I've come back from a builder of small robots and machine axes. They want an AC servo motor with a holding brake, a position encoder and three short leads ending in plugs, made by us and sold under their name. They would take 20,000 a year. It is a mid-priced product: cost counts, but a field failure costs them more.

**Performance**
- 400 W: 1.27 N m continuous at 3,000 rpm, 3.82 N m peak, 5,000 rpm at most.
- Cogging under 2% of rated torque.
- The shaft end carries 196 N sideways at mid-key and 68 N along the axis. Bearings last 20,000 h at rated speed.
- With the power off, the brake holds 1.47 N m. It is for holding, not for routine stopping.

**Their amplifier**
- 200 V class, three-phase, 2.8 A continuous and 8.5 A peak.
- Brake output 24 V, 0.3 A at most.
- Encoder input 5 V: 2,048 lines, index and commutation signals.
- Plugs with 4, 2 and 15 ways at 4.2 mm pitch.

**Fit**
- Pilot 50 h7, 3 mm high; four M5 screws on a 70 mm circle, put in from the motor's side.
- Shaft 14 h6, 30 mm long, with a 5 x 5 x 20 key.
- At most 190 mm behind the mounting face, inside a 70 mm square. A cable outlet may stand 15 mm off one side.
- Under 2.5 kg, since it often rides on an arm.

**Surroundings**
- Up to 40 °C, bolted to an aluminium plate, dry coupling.
- IP55, apart from the shaft passage and the plugs.
- Their fitters must be able to change the encoder without disturbing the rotor.

We are a motor works. The volume pays for hard tooling, but moulds with moving sides should be rare. Final assembly is by hand, and nobody can see into a closed housing.

## Design

**What the shaft end asks for**

1.27 N m at 3,000 rpm (314 rad/s) is 399 W. The side load acts 17.5 mm ahead of the mounting face. With bearing centres at 6 and 90 mm behind that face, the front bearing carries 196 × 107.5/84 = 251 N and the rear one 55 N. The brake must hold 1.47 N m with no power, so springs apply it and current releases it.

**The mounting screws set the stator's diameter**

M5 heads on a 70 mm circle need open corners along the whole body. I put the recess walls 19 mm from the axis with a 6 mm root radius, which brings the root to 29.4 mm from the axis. A 55 mm bore leaves 1.9 mm of wall there and 1.6 mm beside the tie bolt holes. Using the full 70 mm square would not move those screws, so it would not allow a larger stator. The body stays at 62 mm.

From the front come flange, stator frame, rear bracket, brake housing and encoder cover. A brake between stator and rear bearing would stretch the bearing span by about 40 mm, and its small bore would have to go on before the bearing. Behind the bearing it is a separate unit.

**Torque from a 30 mm bore**

With a 56 mm stack, rated torque plus drag needs an air-gap shear of 1.33/(π/2 × 0.030² × 0.056) = 17 kPa, and peak torque about 49 kPa. Magnets reach both. A stack 20 mm longer would run cooler, but adds about 0.35 kg and uses up the mass limit.

I choose twelve tooth coils and eight poles. A distributed winding's end turns, some 15 mm a side instead of 4.8, would push the body past 190 mm. Each coil has 43 turns of 0.53 mm wire, with four in series a phase. The estimated constant is 0.48 N m/A hot, so 2.8 A gives 1.34 N m, less 0.06 of drag. Cold, it is about 0.52, which makes 0.52 × 524/√3 = 157 V between lines at 5,000 rpm, below the supply.

The price is heat. 2.8 A in 0.22 mm² is 12.7 A/mm². A phase holds 23.5 m of wire, or 1.8 Ω cold, so the copper loses 43 W cold and about 62 W at 130 °C. Much of that must leave through the customer's plate.

The rotor carries sixteen NdFeB magnets in two rows. At 5,000 rpm each 4.7 g magnet pulls outward with about 17 N, only 0.07 MPa on its bond. Glass tape 0.2 mm thick backs this up and leaves a 0.4 mm air gap. Twelve slots and eight poles cog 24 times a turn, so the rows stand 7.5° apart, half a period. One lamination serves both rows: its key lies 3.75° off a pole, and the second pack is turned over.

**Holding the stack in aluminium**

The laminations are 55.09 mm across in a 55 mm bore. At a 60 K rise the frame outgrows them by 55 × 11×10⁻⁶ × 60 = 0.04 mm, so 0.05 stays tight, or 0.03 in the largest H6 bore. A land in the bore stops the stack. A 3 mm pin clocks it and backs up the fit: peak torque would put about 140 N on it.

Slot liners stand 1.8 mm proud of the iron, and moulded PPS end rings carry the end turns 2 mm above it. The rear ring also holds 24 pins and the ring board that joins the coils.

**Bearings that let the shaft grow**

The front 6202 is fixed both ways, by a collar and circlip on the shaft and a screwed retainer in the flange. The rear 6001 floats against a wave washer of 75 to 90 N. That exceeds the 68 N thrust, so a push on a level shaft doesn't unseat it. Hot, the housing outgrows the shaft by 0.06 mm, which takes about 5 N off the washer and leaves a thin margin. With the shaft end up, the rotor's own 4 N uses that up, and a full push may then shift the shaft by the front bearing's play. The worst pull puts 158 N of thrust on the front bearing. Its equivalent load is then at most 0.56 × 251 + 2 × 158 = 457 N, and a 7.65 kN rating gives 26,000 h at 3,000 rpm. In the circlip groove, 14.3 mm across, bending is 196 × 18/287 = 12 MPa. Even five times that at its sharp corners is 60 MPa, and C45 endures about 250.

**A brake that finds its hub unseen**

Six springs of about 25 N press an armature onto a splined friction disc and a fixed plate. With two faces at a mean radius of 17.25 mm and friction of 0.35, they hold 2 × 0.35 × 150 × 0.01725 = 1.8 N m. The required 1.47 is still held at 0.285.

The gap is 0.15 mm, set by three ground spacers. The hot coil on low voltage should pull about 310 N over the new gap, and should just match the springs at 0.28 mm. That leaves about 0.13 mm for wear, or 0.08 if the new gap is 0.05 over size, enough for holding but not for daily stops. Play in spline and spacers lets the held shaft rock about 1°.

Nobody sees this joint close. The hub's teeth are pointed, the disc has a funnel, and the plate keeps a released disc within about 0.4 mm of the axis.

**An encoder with its own bearings**

2,048 lines at 13 mm radius have a 40 µm pitch, so disc and mask must stay 0.15 mm apart. A disc fixed straight to the motor shaft would sit 146 mm behind the fixed bearing. Aluminium and steel differ by about 0.10 mm over that length at a 60 K rise, two thirds of the gap. The disc's hub therefore runs in two 6800 bearings in a small aluminium body. A flat spring tether stops the body turning and lets it move with the shaft. Its slots let the body be turned 5.6° each way, to trim the commutation. A shaft seal keeps brake dust out.

**Tooling that 20,000 a year pays for**

Flange, bracket and brake housing are die-cast A380, turned where they register. The frame is extruded 6063, which brings the eight long holes with it. Cast, its 78 mm length would need about 1.4 mm of draft a side at 1°, against a 1.9 mm wall. Laminations are stamped and interlocked in the die. Cover, outlet and end rings come from two-plate moulds. Only the brake bobbin needs splits, and the outlet's seal a side pin. The brake lead's hole is drilled.

**Leads and water**

O-rings 1 mm thick sit in 0.8 mm of room at the three spigots. Cover and outlet stand on feet that stop their 1.5 mm gaskets at 1.15. Crimped rings anchor the power and brake leads, and a screwed bar the encoder lead. The power lead leaves forward, parallel to the body, which keeps the outlet low. The earth lug sits on bare metal under the outlet.

**Building and opening it**

The stator drops into the heated frame, and the phases are soldered while the bore is still empty. The 28 mm rear bearing passes the 30 mm bore and the 35 mm front one does not, so the rotor enters from the front with its flange. Bracket, brake hub and brake follow, and four long M3 bolts clamp the four metal sections. The encoder goes on last, under its cover. To change it, the fitter takes off the cover, unplugs the lead and undoes two tether screws and one hub screw, then trims the new one.

**Check against the brief**

- Continuous 1.27 N m: estimated 1.28, but 1% of margin on an estimated constant shows nothing. To be tested, with a heat run on the plate at 40 °C.
- Peak 3.82 N m: about 3.8 once the iron saturates. No margin; to be tested. The stack must grow before release: 4 mm more adds 7% to both torques, and 0.07 kg.
- 5,000 rpm: 157 V of the 200 at no load, or 168 with the longer stack; the winding's drop under load is still to be worked out, and running to be tested.
- Cogging: about 0.02 N m, 1.6%. To be tested.
- Shaft loads: met, since the front bearing is fixed both ways; but hot and with the shaft end up, a full push of 72 N, rotor included, can overcome the preload of about 70. The shaft may then shift by the front bearing's play. A wave washer of 85 to 100 N would prevent that: it leaves about 80 hot, and the front bearing 23,000 h.
- Bearing life: fatigue 26,000 h at the front, more at the rear. Grease life in a hot frame to be tested.
- Brake: holding torque met, 1.8 N m by calculation at a friction of 0.35; release when hot to be tested. Current 0.27 A at 20 °C, but more when cold: the coil must keep 24/0.3 = 80 Ω at the coldest start, which the buyer has yet to name.
- Encoder lines and tracks, plugs, pilot, screws, shaft and key: met. Signal quality to be tested.
- Size: 170.2 mm behind the face, 62 mm square, outlet 11.7 mm. Met.
- Mass: estimated 2.15 kg. Met on that estimate.
- IP55: to be tested. The shaft gap has no oil seal.
- Encoder change and mould limits: met.
- Cost: not costed.

Two more weak spots remain. There is no winding temperature sensor, so protection rests on the amplifier's overload trip, which the buyer must still confirm suits this winding. The encoder's header is rated to 105 °C in a space that may reach 100; if the heat run shows more, it needs a hotter-rated type.

design.py (build123d, millimetres) builds the pieces and their assembly, and ends with product, the parts list, where each made piece names the folder of its shop programs. Its other words: bodies: what moves as one, the first standing still; joins: how the copies of a body hold; joints: a tree, each at 0 in the pose drawn; after: joints that move first; stops: copies that meet at the end of a range; springs: their two ends; cables: drawn only; order: each copy with the way it comes from, and how far; show: about six seconds of the product at work; part_of: the larger machine; in_place: wound, tied or threaded where it sits; yearly: how many are made in a year; spec: the ratings, loads, sizes and flows of such a product; drives: what moves each axis; tools: tool points with their payload. Part 1 of 3:

FILE: design.py
"""400 W AC servo motor, 62 mm frame, with holding brake, optical encoder and three flying leads.

Each piece is built about its own z axis, which is the motor's. A station is a distance from the
mounting face toward the rear. In a piece, +x points to the side where the leads leave, +y to the label.
"""
import math

from build123d import *


# ---------------------------------------------------------------- fits and threads
SLIP = 0.04  # off a spigot's diameter
PRESS = 0.04  # onto the seat of the rotor's core, whose knurl is drawn plain
SHRINK_FIT = 0.09  # onto the stator, in an H6 bore; the frame gives 0.04 of it back at its rise of 60 K
JOURNAL = 0.01  # k5 in a bearing's bore
PIN_PRESS = 0.02  # off the reamed hole of an m6 pin in aluminium, which makes it R7
BOND = 0.02  # off a seat that is glued
LEAD_IN = 0.3
SQUEEZE = 0.2  # a side, where rubber grips a lead or sits in a notch
PITCH = {2: 0.4, 2.5: 0.45, 3: 0.5}
CLEAR = {2: 2.2, 2.5: 2.9, 3: 3.4}

# ---------------------------------------------------------------- section of the body
SQUARE = 62
HALF = SQUARE / 2
LEDGE, RECESS_R = 19, 6  # the corner recesses that let a key reach the mounting screws
EDGE_R = 1
BORE = 55  # stator seat, and register of all the spigots
LOBE_OUT, LOBE_SIDE = 27, 15  # tie bolts run through the four side lobes, the cover's screws through the other four
TIE_AT = [(i * LOBE_OUT, j * LOBE_SIDE) for i in (1, -1) for j in (1, -1)]
COVER_AT = [(y, x) for x, y in TIE_AT]
SPIGOT_H, SPIGOT_ID = 3, 51
CORD, GROOVE_W, GROOVE_D = 1, 1.3, 53.4  # O-ring 53 x 1

# ---------------------------------------------------------------- lengths of the sections
PLATE_T, FLANGE_L, FRAME_L, BRACKET_L, HOUSING_L, GASKET_T, COVER_L = 6, 12, 78, 4, 40, 1.5, 35
FRAME_AT = FLANGE_L
BRACKET_AT = FRAME_AT + FRAME_L
HOUSING_AT = BRACKET_AT + BRACKET_L
REAR_AT = HOUSING_AT + HOUSING_L
FOOT_H = 1.15  # cover and outlet stand on feet, which leave their gaskets squeezed by 23%
COVER_SEAT = REAR_AT + FOOT_H

# ---------------------------------------------------------------- bearings: bore, outside, width, inner ring's outside
FRONT_BRG, REAR_BRG, ENCODER_BRG = (15, 35, 11, 21.4), (12, 28, 8, 17.1), (10, 19, 5, 12.9)
FRONT_BRG_AT, REAR_BRG_AT = 0.5, 86
RETAINER_AT = FRONT_BRG_AT + FRONT_BRG[2]
RETAINER_OD, RETAINER_ID, RETAINER_T = 49, 30, 3
CIRCLIP_T, CIRCLIP_GROOVE_D, CIRCLIP_GROOVE_W = 1, 14.3, 1.1  # DIN 471, 15 x 1
NIP = 0.2  # the front bearing's outer ring stands proud of its seat, so that the retainer clamps it
FLANGE_FLOOR = RETAINER_AT - NIP
WAVE_OD, WAVE_ID, WAVE_T, WAVE_H = 27.5, 22, 0.4, 1.1  # 75 to 90 N of preload, more than the 68 N of thrust allowed

# ---------------------------------------------------------------- front flange: IEC 60072 style, pilot 50 h7, four holes on a circle of 70
PILOT_D, PILOT_H, MOUNT_PCD, MOUNT_D, CORNER_D, EAR_BLEND = 50, 3, 70, 6, 80, 1.5
CAST_DRAFT, CORE_DRAFT = 1.5, 3
PASSAGE_D, RELIEF_D, RELIEF_AT = 15.6, 28, -1.2
HUB_ROOM_D, HUB_ROOM = 36, 0.5  # the pilot's face is sunk, and the shaft's shoulder stands as far ahead of it, so that a hub pushed home runs free
RETAINER_R, RETAINER_HEAD_D, RETAINER_HEAD_AT = 21.25, 5, 0.5
POCKET_R, POCKET_W, POCKET_ARC, POCKET_FLOOR = 22.6, 5, 60, 2
TIE_THREAD, LOBE_CORE_D = 9, 3
TIE_L, TIE_THREAD_L, TIE_SHANK_D, TIE_HEAD_D, TIE_HEAD_H, TIE_SOCKET, TIE_SOCKET_DEPTH = 130, 12, 2.7, 5.5, 3, 2.5, 1.6

# ---------------------------------------------------------------- stator frame
BEVEL_W, BEVEL_H = 3.5, 1
FRAME_HOLE_D = 3.6
STOP_D, STOP_FROM, STOP_RAMP = 53.6, 4, 2  # a land in the bore, against which the stator stops
STATOR_PIN_D, STATOR_PIN_L, STATOR_PIN_R, STATOR_PIN_X = 3, 4, 26.5, 11  # under the outlet; it clocks the stator and backs up the shrink fit

# ---------------------------------------------------------------- rear bracket, in its own z
WEB_AT, HUB_D, HUB_HOLE_D = 1, 32.5, 20
HUB_FRONT = REAR_BRG_AT - BRACKET_AT
HUB_FLOOR = HUB_FRONT + REAR_BRG[2] + WAVE_H
BRACKET_TOP = BRACKET_L + SPIGOT_H

# ---------------------------------------------------------------- brake housing
HOUSING_DRAFT, HOUSING_WALL = 0.75, 4
HOUSING_FLOOR = HOUSING_L - HOUSING_WALL
MOUTH_DEPTH, CAVITY_D, CAVITY_END_D, MAGNET_SEAT, SEAT_LEAD = 3.3, 54.4, 52.7, 2, 0.6
SEAL_SHAFT_D, SEAL_OD, SEAL_L, SEAL_STOP_D = 8, 15, 3, 13  # a shaft seal in the rear wall keeps the brake's dust from the encoder
TETHER_R, TETHER_BOSS_D, TETHER_BOSS_H = 23, 6.5, 3.5
COVER_THREAD, COUNTERSINK_D = 9.5, 6.8
BRAKE_LEAD_AT, BRAKE_LEAD_D, BRAKE_GROMMET_D = 113.5, 4, 6
GROMMET_NECK, GROMMET_NOSE = 3.9, 0.7
CRIMP, CRIMP_L, BRAKE_CRIMP_D, POWER_CRIMP_D = 0.4, 3, 7, 8  # rings that are crimped so deep into the two jackets, and can't pass the wall

# ---------------------------------------------------------------- encoder cover
REAR_INSET = HOUSING_L * math.tan(math.radians(HOUSING_DRAFT))
COVER_DRAFT, COVER_WALL = 0.6, 2.2
HEAD_ROOM_R, HEAD_ROOM_H = 3.2, 4
ENCODER_LEAD_D, NOTCH_W, NOTCH_AT = 7, 10, 5.5
GASKET_LIP = 1  # inside the cover's rim
CLAMP_X, CLAMP_Y, CLAMP_W, CLAMP_T, CLAMP_BITE = 23.7, 6.2, 6, 1.5, 0.7  # a bar on two posts presses the jacket onto a rib, so deep a side
POST_D, POST_THREAD, CRADLE_T = 5.2, 6, 2
CRADLE_H, POST_H = (FOOT_H + NOTCH_AT + side * (ENCODER_LEAD_D / 2 - CLAMP_BITE) for side in (-1, 1))

# ---------------------------------------------------------------- power outlet: x along the motor, z off the frame
OUTLET_AT, OUTLET_L, OUTLET_W, OUTLET_H, OUTLET_WALL, OUTLET_DRAFT = 62, 27.5, 23, 10.5, 1.8, 1
OUTLET_TOP_L, OUTLET_TOP_W, OUTLET_SHOULDER, OUTLET_TAIL = 18, 12.5, 5.5, 3.5
OUTLET_SCREW_X, OUTLET_SCREW_Y, OUTLET_LUG_T, OUTLET_RECESS_D, OUTLET_FOOT_D = 11, 8.5, 3, 5, 4.5
POWER_LEAD_D, POWER_LEAD_H, SLEEVE_W, SLEEVE_FROM, SLEEVE_TO = 6, 5, 9, -1.5, 3.2
SLEEVE_BORE = POWER_LEAD_D - 2 * SQUEEZE
CLAMP_RIB_X, CLAMP_RIB_T = 4.3, 1.4  # a fork over the jacket, on which its crimped ring bears
POWER_CRIMP_X = CLAMP_RIB_X + CLAMP_RIB_T / 2
WIRE_X, WIRE_Y, WIRE_SLOT_L, WIRE_SLOT_W, COLLAR_L, COLLAR_WALL = 22.5, -3, 8.5, 4.5, 4.5, 0.9  # the seal's collar lines the frame's slot
EARTH_X, EARTH_Y, EARTH_ANGLE, EARTH_SPOT_D, EARTH_SPOT = 20.5, 5.7, 120, 7.5, 0.2  # the earth lug lies on a spot face that is kept bare
LUG_T, LUG_BEND_AT, LUG_BEND, LUG_L, LUG_BARREL_D, LOCK_WASHER_T = 0.6, 3.3, 25, 5, 2.8, 0.4

# ---------------------------------------------------------------- stator: 12 tooth coils in star
SLOTS, STACK_AT, STACK_L, SHEET = 12, 21, 56, 0.5
CORE_STEEL = "electrical steel M400-50A"  # of both cores, fully annealed and insulated (C5) as sold
SHEETS = round(STACK_L / SHEET)
STACK_END = STACK_AT + STACK_L
DIMPLE_D, DIMPLE_H, DIMPLE_FIT = 1.2, 0.25, 0.02  # the die presses each sheet's pegs into the pits of the next, and pierces the last sheet of a pack
STATOR_ID, TOOTH_W, TOOTH_FROM, TOOTH_TO, SLOT_MOUTH, TIP_R, SLOT_R = 30, 4, 16.3, 24.7, 2, 15.6, 0.5
PEG_R, PEG_HOLE_D, PEG_L, STATOR_DIMPLE_R = 25.4, 1.6, 2, 25.6
PEG_AT, STATOR_DIMPLES = (PEG_R, 3, 60), (STATOR_DIMPLE_R, 6, 30)  # radius, count, first angle
STATOR_NOTCH_W, STATOR_NOTCH_R = STATOR_PIN_D + 0.1, STATOR_PIN_R - 0.1
LINER_T, LINER_BEND_R, LINER_PROUD, WEDGE_PLAY = 0.25, 0.25, 1.8, 0.03  # liner, wedge and saddles keep 2 mm of creepage between copper and iron
LINER_PLAY = 0.02  # off the iron, so that the liner slides in; the varnish fills it
LINER_INSET = LINER_PLAY + LINER_T
INSULATOR_OD, INSULATOR_PLAY, SADDLE_H, CHEEK_H, RIM_H = 52.6, 0.05, 2, 4, 5.2
COIL_FROM, COIL_TO, COIL_END_H, COIL_WIRE_D, NEEDLE_LANE = 16.9, 24.3, 4.8, 0.53, 1.8  # 43 turns fill 66% of a coil's 17.2 mm2, over their enamel
TERMINAL_X, TERMINAL_Y, TERMINAL_W, TERMINAL_D, TERMINAL_L, TERMINAL_HOLE = 15.9, 1.3, 0.5, 0.68, 5, 0.6  # square wire, whose corners cut into a round hole
RING_AT = STACK_END + RIM_H
RING_OD, RING_ID, RING_T, COIL_PAD_HOLE = 52, 29.4, 1, 0.8
PHASE_PAD_R, PHASE_PAD_HOLE, PHASE_ANGLES = 24, 1.1, {"W": 75, "V": 105, "U": 135}

# ---------------------------------------------------------------- rotor: 8 poles
POLES, MAGNET_ROWS, MAGNET_W, MAGNET_R, CORE_FLAT, CORE_R, CORE_BORE, WRAP_T = 8, 2, 8.8, 14.4, 11.5, 12.9, 16, 0.2
CROWN_R = 10  # the magnets' faces fall away toward their edges
SKEW = 360 / math.lcm(SLOTS, POLES) / MAGNET_ROWS  # the rows stand half a cogging period apart: 0.02 N m of cogging is left, peak to peak
ROW_L = STACK_L / MAGNET_ROWS
TAB_W, TAB_R, TAB_PLAY = 2.95, 7.1, 0.05  # the core's key lies half the skew off a pole, and the second pack is turned over
ROTOR_DIMPLES = (9.7, 4, 45 + SKEW / 2)  # radius, count, first angle
BALANCE_OD, BALANCE_T = 28, 2.5

# ---------------------------------------------------------------- brake, from its housing's floor forward
# Six springs press with 151 N: two linings at radius 17.3 hold 1.8 N m at a friction of 0.35, and the rated 1.47 down to 0.28.
# At 120 C and 21.6 V the coil pulls 310 N over the new gap, 185 N over 0.25, and matches the springs at 0.28.
MAGNET_BODY_OD, MAGNET_BODY_ID, MAGNET_BODY_L, SINTERED_OD, MAGNET_PILOT_L, MAGNET_PILOT_LEAD = 52, 9, 23, 52.2, 3.5, 0.5
POLE_D, COIL_ROOM_D, COIL_ROOM_L, LEAD_SLOT, LEAD_GROOVE_AT = 24, 39, 18.5, 8, 21.5
BRAKE_R, BRAKE_SCREW_ANGLE, BRAKE_THREAD, SPRING_R = 22.3, 60, 7.5, 22.7
SPRINGS, SPRING_OD, SPRING_WIRE, SPRING_COILS, SPRING_FREE, SPRING_POCKET_D, SPRING_POCKET_L = 6, 4.5, 0.7, 10, 17.8, 4.8, 12
AIR_GAP, ARMATURE_T, DISC_T, BRAKE_PLATE_T = 0.15, 3.8, 3, 1.8  # spacer, armature and disc are ground or faced, so the gap holds to 0.05
DISC_OD, LINING_ID, DISC_RELIEF, DISC_BOSS_D, DISC_BOSS_H = 38, 31, 0.4, 23.5, 2.2
ARMATURE_ID, BRAKE_PLATE_OD, BRAKE_PLATE_ID, SPACER_D, SPACER_ID, GUIDE_PLAY = 10, 53, 24.6, 5.5, 3.2, 0.1  # the plate keeps a loose disc within 0.4 of the axis
SPLINES, SPLINE_ROOT, SPLINE_TIP, SPLINE_W, SPLINE_PLAY, HUB_BORE, HUB_L = 10, 15.5, 18.5, 2.6, 0.1, 10, 6.5
SPLINE_LEAD, SPLINE_LAND, DISC_MOUTH_D, DISC_MOUTH_ANGLE = 0.8, 0.15, 20.5, 35  # pointed teeth on the hub, and a funnel in the disc
HUB_FLAT, HUB_PLAY = 4.1, 0.08  # a flat drives the hub; the play is filled with retaining compound
BOBBIN_WALL, BOBBIN_PLAY, BOBBIN_TAPER = 1, 0.3, 0.35
BOBBIN_TAB_R, BOBBIN_TAB_W = 21, 5  # a tab lies in the wires' slot and carries the gate, whose vestige stands free there
MAGNET_BODY_AT = HOUSING_AT + HOUSING_FLOOR - MAGNET_BODY_L
ARMATURE_AT = MAGNET_BODY_AT - AIR_GAP - ARMATURE_T
DISC_AT = ARMATURE_AT - DISC_T
BRAKE_PLATE_AT = DISC_AT - BRAKE_PLATE_T
SPACER_L = MAGNET_BODY_AT - DISC_AT
SPRING_L = SPRING_POCKET_L + AIR_GAP
BOBBIN_L = COIL_ROOM_L - BOBBIN_PLAY
HUB_AT = 96

# ---------------------------------------------------------------- encoder, in its body's z
TETHER_AT, TETHER_T = REAR_AT + TETHER_BOSS_H, 0.3
TETHER_ID, TETHER_OD, TETHER_EAR_W, TETHER_EAR_R, TETHER_TAB_W, TETHER_SLOT_L = 34.5, 41, 12, 26.5, 6, 7
ENCODER_AT = TETHER_AT + TETHER_T
ENCODER_OD, ENCODER_L, NOSE_D, NOSE_L, LIP_D, LIP_T, CHAMBER_D = 40, 17, 33, 8, 15, 1, 31
CHAMBER_AT, ENCODER_SEAT = LIP_T + 2 * ENCODER_BRG[2], ENCODER_BRG[1] + 0.03  # both rings of each bearing are bonded
TRACK_R, LED_ANGLE, LED_SEAT, LED_SLOT_W, WIRE_NOTCH_R, WIRE_NOTCH_D, LED_PAD_R = 13, 135, 5.5, 3, 19, 5, 18
LED_D, LED_L, LED_RIM_D, LED_RIM_T = 4.7, 5.5, 5.4, 0.3  # TO-46, with a collimating lens
LED_HOLE_D, LED_FLANGE_D, LED_PAD_HOLE, ENCODER_THREAD = LED_D + 0.1, LED_RIM_D + 0.2, 0.6, 5.5
SENSOR_W, SENSOR_T, MASK_W, MASK_T = 4, 0.9, 3.6, 0.7
OPTIC_GAP, SHIM_OD, SHIM_T = 0.15, 15, 0.2  # a shim under the disc is chosen to set the gap; a beam of 1.5 degrees a side blurs 8 of the pitch's 40 microns
CODE_OD, CODE_ID, CODE_T, CODE_SEAT_D, HUB_COLLAR_D = 30, 9, 1, 16, 12.5
CODE_AT = ENCODER_L - SENSOR_T - MASK_T - OPTIC_GAP - CODE_T
TAIL_D, TAIL_DEPTH, TAIL_THREAD = 7, 11.7, 6
HUB_NOSE, HUB_SLOT_W, HUB_SLOT_L, TAIL_PIN_D, TAIL_PIN_L = 2.5, 1.6, 2.2, 1.5, 10  # a cross pin in line with the core's key clocks the disc to the magnets
TAIL_PIN_AT = ENCODER_AT - HUB_NOSE + HUB_SLOT_L / 2
DOWEL_D, DOWEL_L, DOWEL_PROUD, DOWEL_PLAY, ENCODER_FLAT = 2, 6, 2, 0.05, 17.3  # two dowels locate board and mask; the lead's cores pass the flat
BOARD_T, BOARD_HOLE_D, BOARD_SCREW_R, BOARD_SCREW_ANGLE = 1.2, 7, 17.7, 60
BOARD_AT = ENCODER_AT + ENCODER_L
HEADER_X, HEADER_WAYS, HEADER_H, BOARD_PLUG_H = 10, 15, 4.7, 1.5  # Molex Pico-Clasp, 1 mm pitch

# ---------------------------------------------------------------- shaft: end 14 h6 x 30, key seat to DIN 6885
SHAFT_D, SHAFT_OUT, KEY_W, KEY_L, KEY_DEPTH, KEY_FROM_END, KEY_ANGLE = 14, 30, 5, 20, 3, 2.5, 35
KEY_SEAT_W = KEY_W - 0.02  # N9
CENTRE_DEPTH = 2.5  # centre hole for grinding
KEY_AT = -SHAFT_OUT + KEY_FROM_END + KEY_L / 2
SHAFT_END = ENCODER_AT + TAIL_DEPTH
SHAFT_STEPS = [  # diameter, and the station at which it ends
    (SHAFT_D, -PILOT_H - HUB_ROOM),
    (FRONT_BRG[0] + JOURNAL, RETAINER_AT),
    (19, STACK_AT - BALANCE_T),
    (CORE_BORE + PRESS, STACK_END + BALANCE_T + 1),
    (15, REAR_BRG_AT),
    (REAR_BRG[0] + JOURNAL, HUB_AT),
    (HUB_BORE - HUB_PLAY, HUB_AT + HUB_L),
    (SEAL_SHAFT_D, REAR_AT + 0.5),
    (TAIL_D - 0.02, SHAFT_END),
]

# ---------------------------------------------------------------- plugs (Mini Universal Mate-N-Lok, 4.2 pitch) and the encoder plug's boot
PLUG_PITCH, PLUG_BODY_L, PLUG_NOSE_L = 4.2, 14.5, 9.2
BOOT_L, BOOT_FRONT_L, BOOT_H, BOOT_REAR_H, BOOT_W, BOOT_REAR_W, BOOT_WALL = 31, 13, 26.4, 19, 20, 11.5, 1.6
BOOT_WINDOW_L, BOOT_WINDOW_W, BOOT_SCREW_X, BOOT_SCREW_Y, BOOT_SEAT = 8.5, 9.5, -19, 7, 3
PLUG_FLANGE_L, PLUG_FLANGE_H = 1.5, 1
BOOT_RIBS, BOOT_RIB_T, BOOT_GRIP_D, JACKET_END = (-17.5, -20.5, -25), 1.2, 6, -15.5  # three ribs bite the jacket

# ---------------------------------------------------------------- labels: station of the middle, length, width, corner radius
RATING_LABEL, ENCODER_LABEL, LABEL_T = (50, 34, 24, 0.5), (152.5, 19, 12, 2), 0.15

BASE = (Align.CENTER, Align.CENTER, Align.MIN)
TOP = (Align.CENTER, Align.CENTER, Align.MAX)


def tan(degrees):
    return math.tan(math.radians(degrees))


def polar(radius, degrees, *z):
    return (radius * math.cos(math.radians(degrees)), radius * math.sin(math.radians(degrees)), *z)


def level(z, down=False):
    """A work plane across the axis at z."""
    return Plane((0, 0, z), x_dir=(1, 0, 0), z_dir=(0, 0, -1 if down else 1))


def half_section(points):
    """The sketch of a round piece, from its corners as (diameter, z)."""
    with BuildSketch(Plane.XZ) as sketch:
        with BuildLine():
            Polyline([(d / 2, z) for d, z in points], close=True)
        make_face()
    return sketch.sketch


def body_section(z, inset=0.0):
    """The square with its four corner recesses, at z."""
    with BuildSketch(level(z)) as sketch:
        Rectangle(SQUARE - 2 * inset, SQUARE - 2 * inset)
        with GridLocations(SQUARE, SQUARE, 2, 2):
            RectangleRounded(SQUARE - 2 * (LEDGE - inset), SQUARE - 2 * (LEDGE - inset), RECESS_R + inset, mode=Mode.SUBTRACT)
        fillet([v for v in sketch.vertices() if max(abs(v.X), abs(v.Y)) > HALF - inset - 0.01], EDGE_R)
    return sketch.sketch


def spigot(z, way):
    """Corners of a spigot with its O-ring groove, from its root at z to its tip."""
    d, near, far = BORE - SLIP, (SPIGOT_H - GROOVE_W) / 2, (SPIGOT_H + GROOVE_W) / 2
    corners = [(d, 0), (d, near), (GROOVE_D, near), (GROOVE_D, far), (d, far), (d, SPIGOT_H - LEAD_IN), (d - 2 * LEAD_IN, SPIGOT_H)]
    return [(dia, z + way * h) for dia, h in corners]


def tap_hole(size, thread):
    """Sizes of a blind tapped hole, for CounterBoreHole: the drill runs two pitches past the thread."""
    return dict(radius=(size - PITCH[size]) / 2, counter_bore_radius=size / 2, counter_bore_depth=thread, depth=thread + 2 * PITCH[size])


def ring(outside, inside, length):
    with BuildPart() as part:
        with BuildSketch():
            Circle(outside / 2)
            Circle(inside / 2, mode=Mode.SUBTRACT)
        extrude(amount=length)
    return part.part


# ================================================================ housing
def flange_section():
    with BuildSketch(level(PLATE_T)) as sketch:
        Rectangle(SQUARE, SQUARE)
        Circle(CORNER_D / 2, mode=Mode.INTERSECT)
        fillet(sketch.vertices(), 2 * EDGE_R)
    return sketch.sketch


def ear_blends():
    """The blend from each of the plate's four ears into the corner recess behind it."""
    with BuildPart() as recesses:
        with BuildSketch(level(PLATE_T)), GridLocations(SQUARE + 6, SQUARE + 6, 2, 2):
            RectangleRounded(SQUARE + 6.6 - 2 * LEDGE, SQUARE + 6.6 - 2 * LEDGE, RECESS_R + 0.3)
        extrude(amount=2 * EAR_BLEND)
        fillet(recesses.edges().group_by(Axis.Z)[0], EAR_BLEND + 0.3)
    with BuildPart() as part:
        with BuildSketch(level(PLATE_T)):
            Rectangle(SQUARE - 0.6, SQUARE - 0.6)
        extrude(amount=EAR_BLEND, taper=CAST_DRAFT)
        add(recesses.part, mode=Mode.SUBTRACT)
    return part.part


def retainer_hole():
    return [(RETAINER_HEAD_D + 0.2, -PILOT_H), (RETAINER_HEAD_D, RETAINER_HEAD_AT), (CLEAR[2.5] + 0.5, RETAINER_HEAD_AT), (CLEAR[2.5] - 0.1, FLANGE_FLOOR)]


def make_front_flange():
    top = FLANGE_L + SPIGOT_H
    with BuildPart() as part:
        extrude(flange_section(), amount=-PLATE_T, taper=CAST_DRAFT)
        extrude(body_section(PLATE_T, 0.1), amount=FLANGE_L - PLATE_T, taper=CAST_DRAFT)
        add(ear_blends())
        revolve(half_section([(0, 0), (PILOT_D, 0), (PILOT_D, LEAD_IN - PILOT_H), (PILOT_D - 2 * LEAD_IN, -PILOT_H), (0, -PILOT_H)]), Axis.Z)
        revolve(half_section([(0, FLANGE_L), *spigot(FLANGE_L, 1), (0, top)]), Axis.Z)
        # shaft passage, room for the circlip, bearing seat and retainer's seat
        seat = FRONT_BRG[1]
        inside = [(HUB_ROOM_D + 2 * HUB_ROOM, -PILOT_H), (HUB_ROOM_D, HUB_ROOM - PILOT_H), (PASSAGE_D, HUB_ROOM - PILOT_H), (PASSAGE_D, RELIEF_AT), (RELIEF_D, RELIEF_AT),
                  (RELIEF_D, FRONT_BRG_AT), (seat, FRONT_BRG_AT), (seat, FLANGE_FLOOR - LEAD_IN), (seat + 2 * LEAD_IN, FLANGE_FLOOR), (SPIGOT_ID - 0.4, FLANGE_FLOOR), (SPIGOT_ID, top)]
        revolve(half_section([(0, -PILOT_H), *inside, (0, top)]), Axis.Z, mode=Mode.SUBTRACT)
        with BuildSketch(level(FLANGE_FLOOR)):  # pockets between the four ribs
            for angle in range(0, 360, 90):
                with BuildLine(mode=Mode.PRIVATE) as arc:
                    CenterArc((0, 0), POCKET_R, angle - POCKET_ARC / 2, POCKET_ARC)
                SlotArc(arc.edge(), POCKET_W)
        extrude(amount=POCKET_FLOOR - FLANGE_FLOOR, taper=CORE_DRAFT, mode=Mode.SUBTRACT)
        with Locations(level(0)), PolarLocations(MOUNT_PCD / 2, 4, 45):
            Hole(MOUNT_D / 2, PLATE_T + 0.01)
        fillet([e for e in part.edges() if abs(e.bounding_box().max.Z - POCKET_FLOOR) < 0.01 and e.bounding_box().size.Z < 0.01], 0.8)
        with PolarLocations(RETAINER_R, 4, 45):  # cored holes for the retainer's screws
            add(revolve(half_section([(0, -PILOT_H), *retainer_hole(), (0, FLANGE_FLOOR)]), Axis.Z, mode=Mode.PRIVATE), mode=Mode.SUBTRACT)
        with Locations(level(FLANGE_L)), Locations(*TIE_AT):
            CounterBoreHole(**tap_hole(3, TIE_THREAD))
        with Locations(level(FLANGE_L)), Locations(*COVER_AT):  # the other four lobes are cored out
            Cone(LOBE_CORE_D / 2 - 0.3, LOBE_CORE_D / 2, TIE_THREAD, align=TOP, mode=Mode.SUBTRACT)
    return part.part


def frame_section():
    """The extrusion's outline: the body's section with a shallow bevel along both edges of each face."""
    with BuildSketch() as sketch:
        add(body_section(0))
        for angle in range(0, 360, 90):
            for side in (1, -1):
                corners = [(HALF, side * (LEDGE - BEVEL_W)), (HALF - 2 * BEVEL_H, side * (LEDGE + BEVEL_W)), (HALF + 1, side * (LEDGE + BEVEL_W))]
                Polygon(*corners[::-side], align=None, rotation=angle, mode=Mode.SUBTRACT)
    return sketch.sketch


def frame_bore():
    """Corners of the bore from its rear mouth: the stator's seat, the land that stops it, and the flange's register."""
    stop = STACK_AT - FRAME_AT
    return [(BORE + 2 * LEAD_IN, FRAME_L), (BORE, FRAME_L - LEAD_IN), (BORE, stop), (STOP_D, stop), (STOP_D, STOP_FROM + STOP_RAMP), (BORE, STOP_FROM), (BORE, LEAD_IN), (BORE + 2 * LEAD_IN, 0)]


def make_stator_frame():
    under_outlet, wall = Plane((HALF, 0, OUTLET_AT - FRAME_AT), x_dir=(0, 0, 1), z_dir=(1, 0, 0)), HALF / 4
    with BuildPart() as part:
        extrude(frame_section(), amount=FRAME_L)
        revolve(half_section([(0, FRAME_L), *frame_bore(), (0, 0)]), Axis.Z, mode=Mode.SUBTRACT)
        with Locations(*TIE_AT, *COVER_AT):
            Hole(FRAME_HOLE_D / 2)
        with BuildSketch(under_outlet):  # the cores' slot, the outlet's threads and the stator pin's hole
            with Locations((WIRE_X, WIRE_Y)):
                SlotOverall(WIRE_SLOT_L, WIRE_SLOT_W, rotation=90)
            with Locations((OUTLET_SCREW_X, 0)), GridLocations(0, 2 * OUTLET_SCREW_Y, 1, 2):
                Circle(2.5 / 2)
            with Locations((STATOR_PIN_X, 0)):
                Circle((STATOR_PIN_D - PIN_PRESS) / 2)
        extrude(amount=-wall, mode=Mode.SUBTRACT)
        with Locations(under_outlet), Locations((EARTH_X, EARTH_Y)):  # the earth screw's thread and spot face
            CounterBoreHole(3 / 2, EARTH_SPOT_D / 2, EARTH_SPOT, wall)
    return part.part


def make_rear_bracket():
    seat, lean = REAR_BRG[1], 2 * tan(CORE_DRAFT)
    with BuildPart() as part:
        extrude(body_section(0), amount=BRACKET_L, taper=CAST_DRAFT)
        revolve(half_section([(0, -SPIGOT_H), *spigot(0, -1)[::-1], *spigot(BRACKET_L, 1), (0, BRACKET_TOP)]), Axis.Z)
        # the web is sunk from both sides
        revolve(half_section([(0, -SPIGOT_H), (SPIGOT_ID, -SPIGOT_H), (SPIGOT_ID - lean * (SPIGOT_H + WEB_AT), WEB_AT), (0, WEB_AT)]), Axis.Z, mode=Mode.SUBTRACT)
        revolve(half_section([(0, BRACKET_TOP), (SPIGOT_ID, BRACKET_TOP), (SPIGOT_ID - lean * SPIGOT_H, BRACKET_L), (0, BRACKET_L)]), Axis.Z, mode=Mode.SUBTRACT)
        root = HUB_D + lean * (WEB_AT - HUB_FRONT)
        revolve(half_section([(0, HUB_FRONT), (HUB_D, HUB_FRONT), (root, WEB_AT), (root, BRACKET_L), (root - lean * SPIGOT_H, BRACKET_TOP), (0, BRACKET_TOP)]), Axis.Z)
        fillet([e for e in part.edges().filter_by(GeomType.CIRCLE) if 16 < e.radius < 26 and e.is_closed and WEB_AT - 0.01 < e.center().Z < BRACKET_L + 0.01], 0.8)
        inside = [(seat + 2 * LEAD_IN, HUB_FRONT), (seat, HUB_FRONT + LEAD_IN), (seat, HUB_FLOOR), (HUB_HOLE_D, HUB_FLOOR), (HUB_HOLE_D, BRACKET_TOP)]
        revolve(half_section([(0, HUB_FRONT), *inside, (0, BRACKET_TOP)]), Axis.Z, mode=Mode.SUBTRACT)
        with Locations(*TIE_AT):
            Hole(CLEAR[3] / 2)
    return part.part


def housing_casting():
    """The brake housing's outside, with the bosses for the encoder's tether and the posts and rib of its lead's clamp."""
    with BuildPart() as part:
        extrude(body_section(0), amount=HOUSING_L, taper=HOUSING_DRAFT)
        with Locations(level(HOUSING_L)), PolarLocations(TETHER_R, 2, 90):
            Cone(TETHER_BOSS_D / 2 + 0.2, TETHER_BOSS_D / 2, TETHER_BOSS_H, align=BASE)
        with Locations((CLAMP_X, 0, HOUSING_L)), GridLocations(0, 2 * CLAMP_Y, 1, 2):
            Cone(POST_D / 2 + POST_H * tan(CAST_DRAFT), POST_D / 2, POST_H, align=BASE)
        with BuildSketch(level(HOUSING_L)), Locations((CLAMP_X, 0)):
            Rectangle(CRADLE_T + 0.4, 2 * CLAMP_Y)
        extrude(amount=CRADLE_H, taper=CORE_DRAFT)
    return part.part


def seal_seat():
    """Corners of the shaft's passage through the rear wall."""
    floor = HOUSING_FLOOR + SEAL_L
    return [(SEAL_OD + 2 * LEAD_IN, HOUSING_FLOOR), (SEAL_OD, HOUSING_FLOOR + LEAD_IN), (SEAL_OD, floor), (SEAL_STOP_D, floor), (SEAL_STOP_D, HOUSING_L)]


def make_brake_housing():
    step = HOUSING_FLOOR - MAGNET_SEAT
    with BuildPart() as part:
        add(housing_casting())
        inside = [(BORE + 2 * LEAD_IN, 0), (BORE, LEAD_IN), (BORE, MOUTH_DEPTH), (CAVITY_D, MOUTH_DEPTH), (CAVITY_END_D, step - SEAT_LEAD), (MAGNET_BODY_OD, step),
                  (MAGNET_BODY_OD, HOUSING_FLOOR), *seal_seat()]
        revolve(half_section([(0, 0), *inside, (0, HOUSING_L)]), Axis.Z, mode=Mode.SUBTRACT)
        with Locations(level(HOUSING_L)):  # the rear wall carries brake, encoder and cover
            with PolarLocations(TETHER_R, 2, 90):
                Hole(2.5 / 2, HOUSING_WALL)
            with PolarLocations(BRAKE_R, 3, BRAKE_SCREW_ANGLE):
                CounterSinkHole(CLEAR[3] / 2, COUNTERSINK_D / 2, HOUSING_WALL, 90)
            with Locations(*COVER_AT):
                CounterBoreHole(**tap_hole(3, COVER_THREAD))
            with Locations(*TIE_AT):
                Hole(CLEAR[3] / 2)
        with Locations((CLAMP_X, 0, HOUSING_L + POST_H)), GridLocations(0, 2 * CLAMP_Y, 1, 2):
            CounterBoreHole(**tap_hole(2.5, POST_THREAD))
        with BuildSketch(Plane.YZ.offset(HALF)):
            with Locations((0, BRAKE_LEAD_AT - HOUSING_AT)):
                Circle(BRAKE_GROMMET_D / 2)
        extrude(amount=-HALF / 2, mode=Mode.SUBTRACT)
    return part.part


def head_room(z, centres, radius=HEAD_ROOM_R):
    """A recess round each screw head, open toward the lobe's corner."""
    reach = 6
    with BuildSketch(level(z)) as sketch:
        with Locations(*[(x + math.copysign(reach - radius, x), y + math.copysign(reach - radius, y)) for x, y in centres]):
            RectangleRounded(2 * reach, 2 * reach, radius)
    return sketch.sketch


def cover_room():
    """The cover's inside at its rim: an even wall that steps round the eight screws."""
    eighth = [(HALF - REAR_INSET - COVER_WALL, 9.5), (22.3, 11), (21.2, 16.4)]
    quarter = eighth + [(y, x) for x, y in eighth[::-1]]
    with BuildSketch() as sketch:
        Polygon(*[Vector(p).rotate(Axis.Z, angle) for angle in range(0, 360, 90) for p in quarter], align=None)
        fillet(sketch.vertices(), 1.5)
    return sketch.sketch


def grommet_notch(x, width, below=0.0):
    """A U, open toward the cover's rim, on a plane at x."""
    with BuildSketch(Plane.YZ.offset(x)) as sketch:
        with Locations((0, NOTCH_AT)):
            Circle(width / 2)
        lean = tan(2) * (NOTCH_AT + below)
        Polygon((-width / 2 - lean, -below), (width / 2 + lean, -below), (width / 2, NOTCH_AT), (-width / 2, NOTCH_AT), align=None)
    return sketch.sketch


def make_encoder_cover():
    seat = COVER_L - HEAD_ROOM_H
    with BuildPart() as part:
        extrude(body_section(0, REAR_INSET), amount=COVER_L, taper=COVER_DRAFT)
        fillet(part.edges().group_by(Axis.Z)[-1], EDGE_R / 2)
        extrude(cover_room(), amount=COVER_L - COVER_WALL, taper=COVER_DRAFT, mode=Mode.SUBTRACT)
        fillet(part.edges().filter_by_position(Axis.Z, COVER_L - COVER_WALL - 0.01, COVER_L - COVER_WALL + 0.01), EDGE_R)
        for centres, face, floor in ((TIE_AT, 0, HEAD_ROOM_H), (COVER_AT, COVER_L, seat)):
            for at in centres:
                loft([head_room(face, [at]), head_room(floor, [at], HEAD_ROOM_R - 0.15)], ruled=True, mode=Mode.SUBTRACT)
        extrude(grommet_notch(HALF, NOTCH_W), amount=-2 * COVER_WALL, mode=Mode.SUBTRACT)
        with Locations(*COVER_AT):  # feet that limit the gasket's squeeze, and screw holes
            Cylinder(HEAD_ROOM_R - 0.3, FOOT_H, align=TOP)
            with Locations((0, 0, -FOOT_H)):
                Cone(2, CLEAR[3] / 2, seat + FOOT_H, align=BASE, mode=Mode.SUBTRACT)
        with Locations(level(HEAD_ROOM_H)), Locations(*[(x - math.copysign(0.7, x), y - math.copysign(0.7, y)) for x, y in TIE_AT]):
            Cone(2.2, 1.9, seat - COVER_WALL, align=BASE, mode=Mode.SUBTRACT)  # the side lobes are cored out
    return part.part


def make_cover_gasket():
    with BuildPart() as part:
        with BuildSketch():
            add(body_section(0, REAR_INSET))
            add(head_room(0, TIE_AT + COVER_AT), mode=Mode.SUBTRACT)
            with BuildSketch(mode=Mode.SUBTRACT):
                add(cover_room())
                offset(amount=-GASKET_LIP)
        extrude(amount=GASKET_T)
    return part.part


def make_encoder_lead_clamp():
    with BuildPart() as part:
        with BuildSketch():
            SlotCenterToCenter(2 * CLAMP_Y, CLAMP_W, rotation=90)
            with GridLocations(0, 2 * CLAMP_Y, 1, 2):
                Circle(CLEAR[2.5] / 2, mode=Mode.SUBTRACT)
        extrude(amount=CLAMP_T)
    return part.part


def hood(inset):
    """The power outlet's body; set in by a wall's thickness, the room under it."""
    w, h, lean, slope = OUTLET_W / 2 - inset, OUTLET_H - inset, tan(OUTLET_DRAFT), inset * tan(22.5)
    shoulder, tail, top = OUTLET_SHOULDER - slope, OUTLET_TAIL - slope, OUTLET_TOP_W / 2 - slope
    with BuildPart() as part:
        with BuildSketch(Plane.YZ) as end:
            Polygon((-w, 0), (w, 0), (w - lean * shoulder, shoulder), (top, h), (-top, h), (lean * shoulder - w, shoulder), align=None)
            fillet(end.vertices().filter_by(lambda v: v.Y > 0), 1)
        extrude(amount=OUTLET_L)
        with BuildSketch(Plane.XZ):
            Polygon((inset, 0), (OUTLET_L - inset, 0), (OUTLET_L - inset - lean * tail, tail), (OUTLET_TOP_L - slope, h), (inset + lean * h, h), align=None)
        extrude(amount=OUTLET_W, both=True, mode=Mode.INTERSECT)
    return part.part


def sleeve_section(x, axis, width):
    """A U, open downward, round the power lead."""
    with BuildSketch(Plane.YZ.offset(x)) as sketch:
        with Locations((0, axis)):
            Circle(width / 2)
        Polygon((-width / 2 - 0.15, 0), (width / 2 + 0.15, 0), (width / 2, axis), (-width / 2, axis), align=None)
    return sketch.sketch


def outlet_recess(z, radius):
    with BuildSketch(level(z)) as sketch:
        with Locations((OUTLET_SCREW_X, 0)), GridLocations(0, 2 * OUTLET_SCREW_Y + 10, 1, 2):
            SlotCenterToCenter(10, 2 * radius, rotation=90)
    return sketch.sketch


def make_power_outlet():
    with BuildPart() as room:
        add(hood(OUTLET_WALL))
        extrude(outlet_recess(OUTLET_H, OUTLET_RECESS_D / 2 + OUTLET_WALL + 0.2), amount=-OUTLET_H, taper=OUTLET_DRAFT, mode=Mode.SUBTRACT)
        with BuildSketch(level(OUTLET_H)), Locations((CLAMP_RIB_X, 0)):
            Rectangle(CLAMP_RIB_T, 2 * OUTLET_W)
        extrude(amount=-OUTLET_H, taper=0.6, mode=Mode.SUBTRACT)
    with BuildPart() as part:
        add(hood(0))
        add(room.part, mode=Mode.SUBTRACT)
        extrude(outlet_recess(OUTLET_H, OUTLET_RECESS_D / 2 + 0.15), amount=OUTLET_LUG_T - OUTLET_H, taper=OUTLET_DRAFT, mode=Mode.SUBTRACT)
        extrude(sleeve_section(0, POWER_LEAD_H - FOOT_H, SLEEVE_W - 2 * SQUEEZE), amount=SLEEVE_TO, mode=Mode.SUBTRACT)
        extrude(sleeve_section(SLEEVE_TO, POWER_LEAD_H - FOOT_H, SLEEVE_BORE), amount=POWER_CRIMP_X - SLEEVE_TO, mode=Mode.SUBTRACT)
        with Locations((OUTLET_SCREW_X, 0)), GridLocations(0, 2 * OUTLET_SCREW_Y, 1, 2):
            Cylinder(OUTLET_FOOT_D / 2, FOOT_H, align=TOP)
            Hole(CLEAR[2.5] / 2)
    return part.part


def make_outlet_seal():
    """A gasket with a sleeve that the outlet squeezes onto the lead's jacket, a collar round its phase cores, and a window for its ring and the earth lug."""
    with BuildPart() as part:
        with BuildSketch():
            with Locations((OUTLET_L / 2, 0)):
                RectangleRounded(OUTLET_L, OUTLET_W, 0.5)
            with Locations((OUTLET_SCREW_X, 0)), GridLocations(0, 2 * OUTLET_SCREW_Y, 1, 2):
                Circle(OUTLET_FOOT_D / 2, mode=Mode.SUBTRACT)
            with Locations((CLAMP_RIB_X, 0)):
                RectangleRounded(WIRE_X - WIRE_SLOT_W - CLAMP_RIB_X, POWER_CRIMP_D, 1, align=(Align.MIN, Align.CENTER), mode=Mode.SUBTRACT)
            with Locations(Pos(EARTH_X, EARTH_Y) * Rot(0, 0, EARTH_ANGLE) * Pos(0, LUG_L / 2)):
                SlotCenterToCenter(LUG_L, EARTH_SPOT_D, rotation=90, mode=Mode.SUBTRACT)
        extrude(amount=GASKET_T)
        extrude(sleeve_section(SLEEVE_FROM, POWER_LEAD_H, SLEEVE_W), amount=SLEEVE_TO - SLEEVE_FROM)
        with Locations(Plane.YZ), Locations((0, POWER_LEAD_H)):
            Hole(SLEEVE_BORE / 2, SLEEVE_TO)
        with BuildSketch(), Locations((WIRE_X, WIRE_Y)):
            SlotOverall(WIRE_SLOT_L, WIRE_SLOT_W, rotation=90)
        extrude(amount=-COLLAR_L, taper=1)
        with BuildSketch(level(GASKET_T)), Locations((WIRE_X, WIRE_Y)):
            SlotOverall(WIRE_SLOT_L - 2 * COLLAR_WALL, WIRE_SLOT_W - 2 * COLLAR_WALL, rotation=90)
        extrude(amount=-GASKET_T - COLLAR_L, taper=1, mode=Mode.SUBTRACT)
    return part.part


def tie_bolt_head():
    """Corners of the head, from under it to its top."""
    return [(TIE_SHANK_D + 0.3, 0), (TIE_HEAD_D, 0), (TIE_HEAD_D, TIE_HEAD_H - LEAD_IN), (TIE_HEAD_D - 2 * LEAD_IN, TIE_HEAD_H), (0, TIE_HEAD_H)]


def make_tie_bolt():
    """An M3 socket head on a shank at the thread's pitch diameter."""
    run_out = TIE_THREAD_L - TIE_L
    with BuildPart() as part:
        revolve(half_section([(0, -TIE_L), (3, -TIE_L), (3, run_out), (TIE_SHANK_D, run_out), (TIE_SHANK_D, -0.15), *tie_bolt_head()]), Axis.Z)
        with BuildSketch(level(TIE_HEAD_H)):
            RegularPolygon(TIE_SOCKET / 2, 6, major_radius=False)
        extrude(amount=-TIE_SOCKET_DEPTH, mode=Mode.SUBTRACT)
    return part.part


def make_bearing_retainer():
    with BuildPart() as part:
        add(ring(RETAINER_OD, RETAINER_ID, RETAINER_T))
        with PolarLocations(RETAINER_R, 4, 45):
            Hole(2.5 / 2)
    return part.part


# ================================================================ stator
def slot_side():
    """One side of the slot between the tooth on +x and the next: from its mouth under the tooth's tip, along flank and back, to the needle's lane."""
    mouth = Vector(TIP_R, -SLOT_MOUTH / 2).rotate(Axis.Z, 180 / SLOTS)
    return [mouth, Vector(TOOTH_FROM, TOOTH_W / 2), Vector(TOOTH_TO, TOOTH_W / 2), Vector(TOOTH_TO, lane_edge(TOOTH_TO))]


def lane_edge(x):
    return x * tan(180 / SLOTS) - NEEDLE_LANE / 2 / math.cos(math.pi / SLOTS)


def both_sides(side):
    """Corners on one side of a slot, and their mirror images on the other."""
    return [*side, *[Vector(p.X, -p.Y).rotate(Axis.Z, 360 / SLOTS) for p in side[::-1]]]


def liner_path(inset):
    """The slot's outline from one tooth tip to the other, set in from the iron."""
    corners = both_sides(slot_side())
    inward = [(b - a).normalized().rotate(Axis.Z, 90) for a, b in zip(corners, corners[1:])]
    return [p + (m + n) * (inset / (1 + m.dot(n))) for p, m, n in zip(corners, [inward[0], *inward], [*inward, inward[-1]])]


def slot_corners():
    """One slot as (x, y, corner radius); its mouth runs on into the bore."""
    corners = both_sides([Vector(STATOR_ID / 2 - 1, -SLOT_MOUTH / 2).rotate(Axis.Z, 180 / SLOTS), *slot_side()])
    return [(p.X, p.Y, SLOT_R if p.length > TOOTH_TO else 0) for p in corners]


def interlock(section, dimples, last):
    """A sheet of a pack, with its pegs and pits; the last one is pierced instead."""
    with BuildPart() as part:
        extrude(section, amount=SHEET)
        with PolarLocations(*dimples):
            Cylinder(DIMPLE_D / 2, SHEET if last else DIMPLE_H, align=BASE, mode=Mode.SUBTRACT)
        if not last:
            with Locations((0, 0, SHEET)), PolarLocations(*dimples):
                Cylinder((DIMPLE_D + DIMPLE_FIT) / 2, DIMPLE_H, align=BASE)
    return part.part


def stator_section():
    with BuildSketch() as slot:
        Polygon(*[c[:2] for c in slot_corners()], align=None)
        fillet(slot.vertices().filter_by(lambda v: math.hypot(v.X, v.Y) > TOOTH_TO), SLOT_R)
    with BuildSketch() as sketch:
        Circle((BORE + SHRINK_FIT) / 2)
        Circle(STATOR_ID / 2, mode=Mode.SUBTRACT)
        with PolarLocations(0, SLOTS):
            add(slot.sketch, mode=Mode.SUBTRACT)
        with PolarLocations(*PEG_AT):
            Circle(PEG_HOLE_D / 2, mode=Mode.SUBTRACT)
        with Locations((STATOR_NOTCH_R, 0)):  # for the frame's pin
            RectangleRounded(STATOR_PIN_L, STATOR_NOTCH_W, LEAD_IN, align=(Align.MIN, Align.CENTER), mode=Mode.SUBTRACT)
    return sketch.sketch


def make_stator_lamination():
    return interlock(stator_section(), STATOR_DIMPLES, last=False)


def make_stator_end_lamination():
    return interlock(stator_section(), STATOR_DIMPLES, last=True)


def make_slot_liner():
    """A film that lines the slot and is folded under both tooth tips."""
    with BuildPart() as part:
        with BuildSketch():
            with BuildLine():
                outer, inner = liner_path(LINER_PLAY), liner_path(LINER_INSET)
                FilletPolyline(*outer, radius=LINER_BEND_R + LINER_T)
                FilletPolyline(*inner, radius=LINER_BEND_R)
                Line(outer[0], inner[0])
                Line(outer[-1], inner[-1])
            make_face()
        extrude(amount=STACK_L + 2 * LINER_PROUD, dir=(0, 0, 1))
    return part.part


def make_slot_wedge():
    """It is pushed in after winding, between the coils and the liner's lips, and shuts the slot."""
    lip, root = liner_path(LINER_INSET + WEDGE_PLAY)[:2]
    with BuildPart() as part:
        with BuildSketch():
            Polygon(*both_sides([lip, root, Vector(COIL_FROM - WEDGE_PLAY, root.Y)]), align=None)
        extrude(amount=STACK_L + 2 * LINER_PROUD, dir=(0, 0, 1))
    return part.part


def make_tooth_insulator():
    """An end ring: a saddle and a cheek for each tooth's end turns, a rim that carries the board, and pegs into the yoke."""
    tip, root = liner_path(-INSULATOR_PLAY)[:2]
    nose, back = STATOR_ID / 2 + INSULATOR_PLAY, COIL_FROM - INSULATOR_PLAY
    with BuildPart() as tooth:
        with BuildSketch(), Locations((TOOTH_FROM, 0)):
            Rectangle(PEG_R - TOOTH_FROM, 2 * root.Y - 0.1, align=(Align.MIN, Align.CENTER))
        extrude(amount=SADDLE_H)
        fillet(tooth.edges().filter_by(Axis.X).group_by(Axis.Z)[-1], 0.6)
        with BuildSketch():
            side = [(nose, tip.Y), (tip.X, tip.Y), (root.X, root.Y), (back, root.Y)]
            Polygon(*[(x, -y) for x, y in side], *side[::-1], align=None)
        extrude(amount=CHEEK_H, taper=0.6)
        with Locations((TERMINAL_X, 0, CHEEK_H)), GridLocations(0, 2 * TERMINAL_Y, 1, 2):
            Hole(TERMINAL_HOLE / 2, CHEEK_H - SADDLE_H)
    with BuildPart() as part:
        Cone(INSULATOR_OD / 2, INSULATOR_OD / 2 - RIM_H * tan(0.6), RIM_H, align=BASE)
        with BuildSketch():
            Polygon(*[p.rotate(Axis.Z, k * 360 / SLOTS) for k in range(SLOTS) for p in liner_path(-INSULATOR_PLAY)[3:5]], align=None)
        extrude(amount=RIM_H, taper=-0.6, mode=Mode.SUBTRACT)
        with PolarLocations(0, SLOTS):
            add(tooth.part)
        with PolarLocations(*PEG_AT):
            Cylinder(PEG_HOLE_D / 2 - INSULATOR_PLAY, PEG_L, align=TOP)
    return part.part


def make_terminal_pin():
    with BuildPart() as part:
        with BuildSketch():
            Rectangle(TERMINAL_W, TERMINAL_W)
            Circle(TERMINAL_D / 2, mode=Mode.INTERSECT)
        extrude(amount=TERMINAL_L)
    return part.part

def make_coil():
    """43 turns round the tooth on +x, with both ends wrapped on their terminal pins. z = 0 is the middle of the stack."""
    window, wrap = TOOTH_W + 2 * LINER_INSET, STACK_L / 2 + CHEEK_H + 0.2
    with BuildPart() as part:
        for x in (COIL_FROM, COIL_TO):
            width = 2 * lane_edge(x)
            end = min(SADDLE_H + (width - window) / 2, COIL_END_H)
            with BuildSketch(Plane.YZ.offset(x)):
                RectangleRounded(width, STACK_L + 2 * end, end - SADDLE_H + 0.3)
        loft(ruled=True)
        with BuildSketch(Plane.YZ):
            RectangleRounded(window, STACK_L + 2 * SADDLE_H, 0.2)
        extrude(amount=BORE, mode=Mode.SUBTRACT)
        with Locations((0, 0, wrap)), GridLocations(0, 2 * TERMINAL_Y, 1, 2):
            with Locations((COIL_FROM + COIL_WIRE_D, 0, COIL_WIRE_D)):
                Cylinder(COIL_WIRE_D / 2, CHEEK_H - SADDLE_H, align=TOP)
            with Locations((TERMINAL_X, 0)):
                Box(COIL_FROM + COIL_WIRE_D - TERMINAL_X, 0.8 * COIL_WIRE_D, COIL_WIRE_D, align=(Align.MIN, Align.CENTER, Align.MIN))
                Cylinder(TERMINAL_D / 2 + COIL_WIRE_D, COIL_WIRE_D, align=BASE)
                Hole((TERMINAL_D + BOND) / 2, COIL_WIRE_D + 0.1)
    return part.part


def make_connection_board():
    with BuildPart() as part:
        add(ring(RING_OD, RING_ID, RING_T))
        with PolarLocations(TERMINAL_X, SLOTS), GridLocations(0, 2 * TERMINAL_Y, 1, 2):
            Hole(COIL_PAD_HOLE / 2)
        with Locations(*[polar(PHASE_PAD_R, angle) for angle in PHASE_ANGLES.values()]):
            Hole(PHASE_PAD_HOLE / 2)
    return part.part


# ================================================================ rotor
def shaft_profile():
    """Corners of the shaft as (diameter, station): each step has a lead-in, and a small step toward the tail is nothing else."""
    first, last = SHAFT_STEPS[0][0], SHAFT_STEPS[-1][0]
    corners = [(first - 2 * LEAD_IN, -SHAFT_OUT), (first, LEAD_IN - SHAFT_OUT)]
    for (d, z), (after, _) in zip(SHAFT_STEPS, SHAFT_STEPS[1:]):
        small, large, way = min(d, after), max(d, after), 1 if after > d else -1
        step = [(small, z), (large, z + way * 0.8)] if large - small < 1.2 and way < 0 else [(small, z), (large - 2 * LEAD_IN, z), (large, z + way * LEAD_IN)]
        corners += step[::way]
    return [*corners, (last, SHAFT_END - LEAD_IN), (last - 2 * LEAD_IN, SHAFT_END)]


def make_shaft():
    with BuildPart() as part:
        revolve(half_section([(0, CENTRE_DEPTH - SHAFT_OUT), (2 * CENTRE_DEPTH * tan(30), -SHAFT_OUT), *shaft_profile(), (0, SHAFT_END)]), Axis.Z)
        with Locations((0, 0, FRONT_BRG_AT - CIRCLIP_GROOVE_W)):
            add(ring(SHAFT_D + 2, CIRCLIP_GROOVE_D, CIRCLIP_GROOVE_W), mode=Mode.SUBTRACT)
        with BuildSketch(Plane.YZ.offset(SHAFT_D / 2)):
            with Locations((0, KEY_AT)):
                SlotOverall(KEY_L, KEY_SEAT_W, rotation=90)
        extrude(amount=-KEY_DEPTH, mode=Mode.SUBTRACT)
        with Locations((HUB_FLAT, 0, HUB_AT)):  # the flat that drives the brake's hub
            Box(2, HUB_BORE, HUB_L + 2, align=(Align.MIN, Align.CENTER, Align.MIN), mode=Mode.SUBTRACT)
        with BuildSketch(Plane.YZ.offset(TAB_R - 2 * TAB_PLAY)), Locations((0, (STACK_AT + REAR_BRG_AT) / 2)):  # the way of the core's key
            SlotCenterToCenter(REAR_BRG_AT - STACK_AT, TAB_W + TAB_PLAY, rotation=90)
        extrude(amount=KEY_DEPTH, mode=Mode.SUBTRACT)
        with Locations(Plane.YZ), Locations((0, TAIL_PIN_AT)):
            Hole(TAIL_PIN_D / 2, TAIL_D)
        with Locations(level(SHAFT_END)):
            CounterBoreHole(**tap_hole(3, TAIL_THREAD))
    return part.part


def rotor_section():
    with BuildSketch() as sketch:
        Circle(CORE_R)
        with PolarLocations(CORE_FLAT + 2, POLES, SKEW / 2):  # a flat for each magnet, between nibs
            Rectangle(4, MAGNET_W + 0.1, mode=Mode.SUBTRACT)
        Circle(CORE_BORE / 2, mode=Mode.SUBTRACT)
        with Locations((TAB_R, 0)):
            RectangleRounded(2, TAB_W, LEAD_IN, align=(Align.MIN, Align.CENTER))
    return sketch.sketch


def make_rotor_lamination():
    return interlock(rotor_section(), ROTOR_DIMPLES, last=False)


def make_rotor_end_lamination():
    return interlock(rotor_section(), ROTOR_DIMPLES, last=True)


def make_magnet():
    with BuildPart() as part:
        with BuildSketch():
            with Locations((MAGNET_R - CROWN_R, 0)):
                Circle(CROWN_R)
            with Locations((CORE_FLAT + 2, 0)):
                Rectangle(4, MAGNET_W, mode=Mode.INTERSECT)
        extrude(amount=ROW_L)
    return part.part


def make_rotor_wrap():
    return ring(2 * (MAGNET_R + WRAP_T), 2 * MAGNET_R, STACK_L)


def make_balance_ring():
    return ring(BALANCE_OD, CORE_BORE, BALANCE_T)


def make_key():
    with BuildPart() as part:
        with BuildSketch(Plane.YZ.offset(SHAFT_D / 2 - KEY_DEPTH)):
            SlotOverall(KEY_L, KEY_W, rotation=90)
        extrude(amount=KEY_W)
    return part.part


# ================================================================ brake
def magnet_pilot():
    """Corners of the turned pilot that centres the brake in its housing, from the rear face."""
    d, root = MAGNET_BODY_OD - SLIP, MAGNET_BODY_L - MAGNET_PILOT_L
    return [(d - 2 * MAGNET_PILOT_LEAD, MAGNET_BODY_L), (d, MAGNET_BODY_L - MAGNET_PILOT_LEAD), (d, root), (SINTERED_OD, root - LEAD_IN)]


def make_magnet_body():
    with BuildPart() as part:
        revolve(half_section([(MAGNET_BODY_ID, 0), (MAGNET_BODY_ID, MAGNET_BODY_L), *magnet_pilot(), (SINTERED_OD, 0)]), Axis.Z)
        add(ring(COIL_ROOM_D, POLE_D, COIL_ROOM_L), mode=Mode.SUBTRACT)
        with Locations((BRAKE_R, 0, 0)):  # the coil's wires leave here, and their slack lies here
            Box(10, LEAD_SLOT, COIL_ROOM_L, align=BASE, mode=Mode.SUBTRACT)
        with Locations((LEAD_GROOVE_AT, 0, 0)):  # this groove passes over the lead's end as the brake slides into its housing
            Box(10, LEAD_SLOT, MAGNET_BODY_L, align=(Align.MIN, Align.CENTER, Align.MIN), mode=Mode.SUBTRACT)
        with PolarLocations(SPRING_R, SPRINGS, 180 / SPRINGS):
            Hole(SPRING_POCKET_D / 2, SPRING_POCKET_L)
        with Locations(level(0), level(MAGNET_BODY_L)), PolarLocations(BRAKE_R, 3, BRAKE_SCREW_ANGLE):
            Hole((3 - PITCH[3]) / 2)
            Hole(3 / 2, BRAKE_THREAD)
    return part.part


def make_brake_bobbin():
    bore, rim = POLE_D + BOBBIN_PLAY, COIL_ROOM_D - BOBBIN_PLAY
    barrel, far = bore + 2 * BOBBIN_WALL + BOBBIN_TAPER, BOBBIN_L - BOBBIN_WALL
    with BuildPart() as part:
        revolve(half_section([(bore, 0), (rim, 0), (rim, BOBBIN_WALL), (barrel, BOBBIN_WALL + 0.1), (barrel, far - 0.1), (rim, far), (rim, BOBBIN_L), (bore + BOBBIN_TAPER, BOBBIN_L)]), Axis.Z)
        with BuildSketch(), Locations((BOBBIN_TAB_R, 0)):
            RectangleRounded(BOBBIN_TAB_R - barrel / 2, BOBBIN_TAB_W, LEAD_IN, align=(Align.MAX, Align.CENTER))
        extrude(amount=BOBBIN_WALL)
    return part.part


def make_brake_coil():
    with BuildPart() as part:
        with Locations((0, 0, BOBBIN_WALL + 0.1)):
            add(ring(COIL_ROOM_D - 2 * BOBBIN_PLAY, POLE_D + BOBBIN_PLAY + 2 * BOBBIN_WALL + BOBBIN_TAPER, BOBBIN_L - 2 * BOBBIN_WALL - 0.2))
    return part.part


def make_brake_spring():
    return ring(SPRING_OD, SPRING_OD - 2 * SPRING_WIRE, SPRING_L)


def make_armature():
    with BuildPart() as part:
        with BuildSketch():
            Circle(MAGNET_BODY_OD / 2)
            Circle(ARMATURE_ID / 2, mode=Mode.SUBTRACT)
            with PolarLocations(BRAKE_R, 3, BRAKE_SCREW_ANGLE):  # reamed: the spacers guide it and take its torque
                Circle((SPACER_D + GUIDE_PLAY) / 2, mode=Mode.SUBTRACT)
        extrude(amount=ARMATURE_T)
    return part.part


def spline_section(play=0.0):
    with BuildSketch() as sketch:
        with PolarLocations(SPLINE_TIP / 2, SPLINES):
            Rectangle(6, SPLINE_W + play)
        Circle(SPLINE_TIP / 2 + 2 * play, mode=Mode.INTERSECT)
        Circle(SPLINE_ROOT / 2 + play)
    return sketch.sketch


def disc_mouth(d):
    """Corners of the funnel that finds the hub, from the boss's face in to the diameter d."""
    return [(DISC_MOUTH_D, -DISC_BOSS_H), (d, (DISC_MOUTH_D - d) / 2 * tan(DISC_MOUTH_ANGLE) - DISC_BOSS_H)]
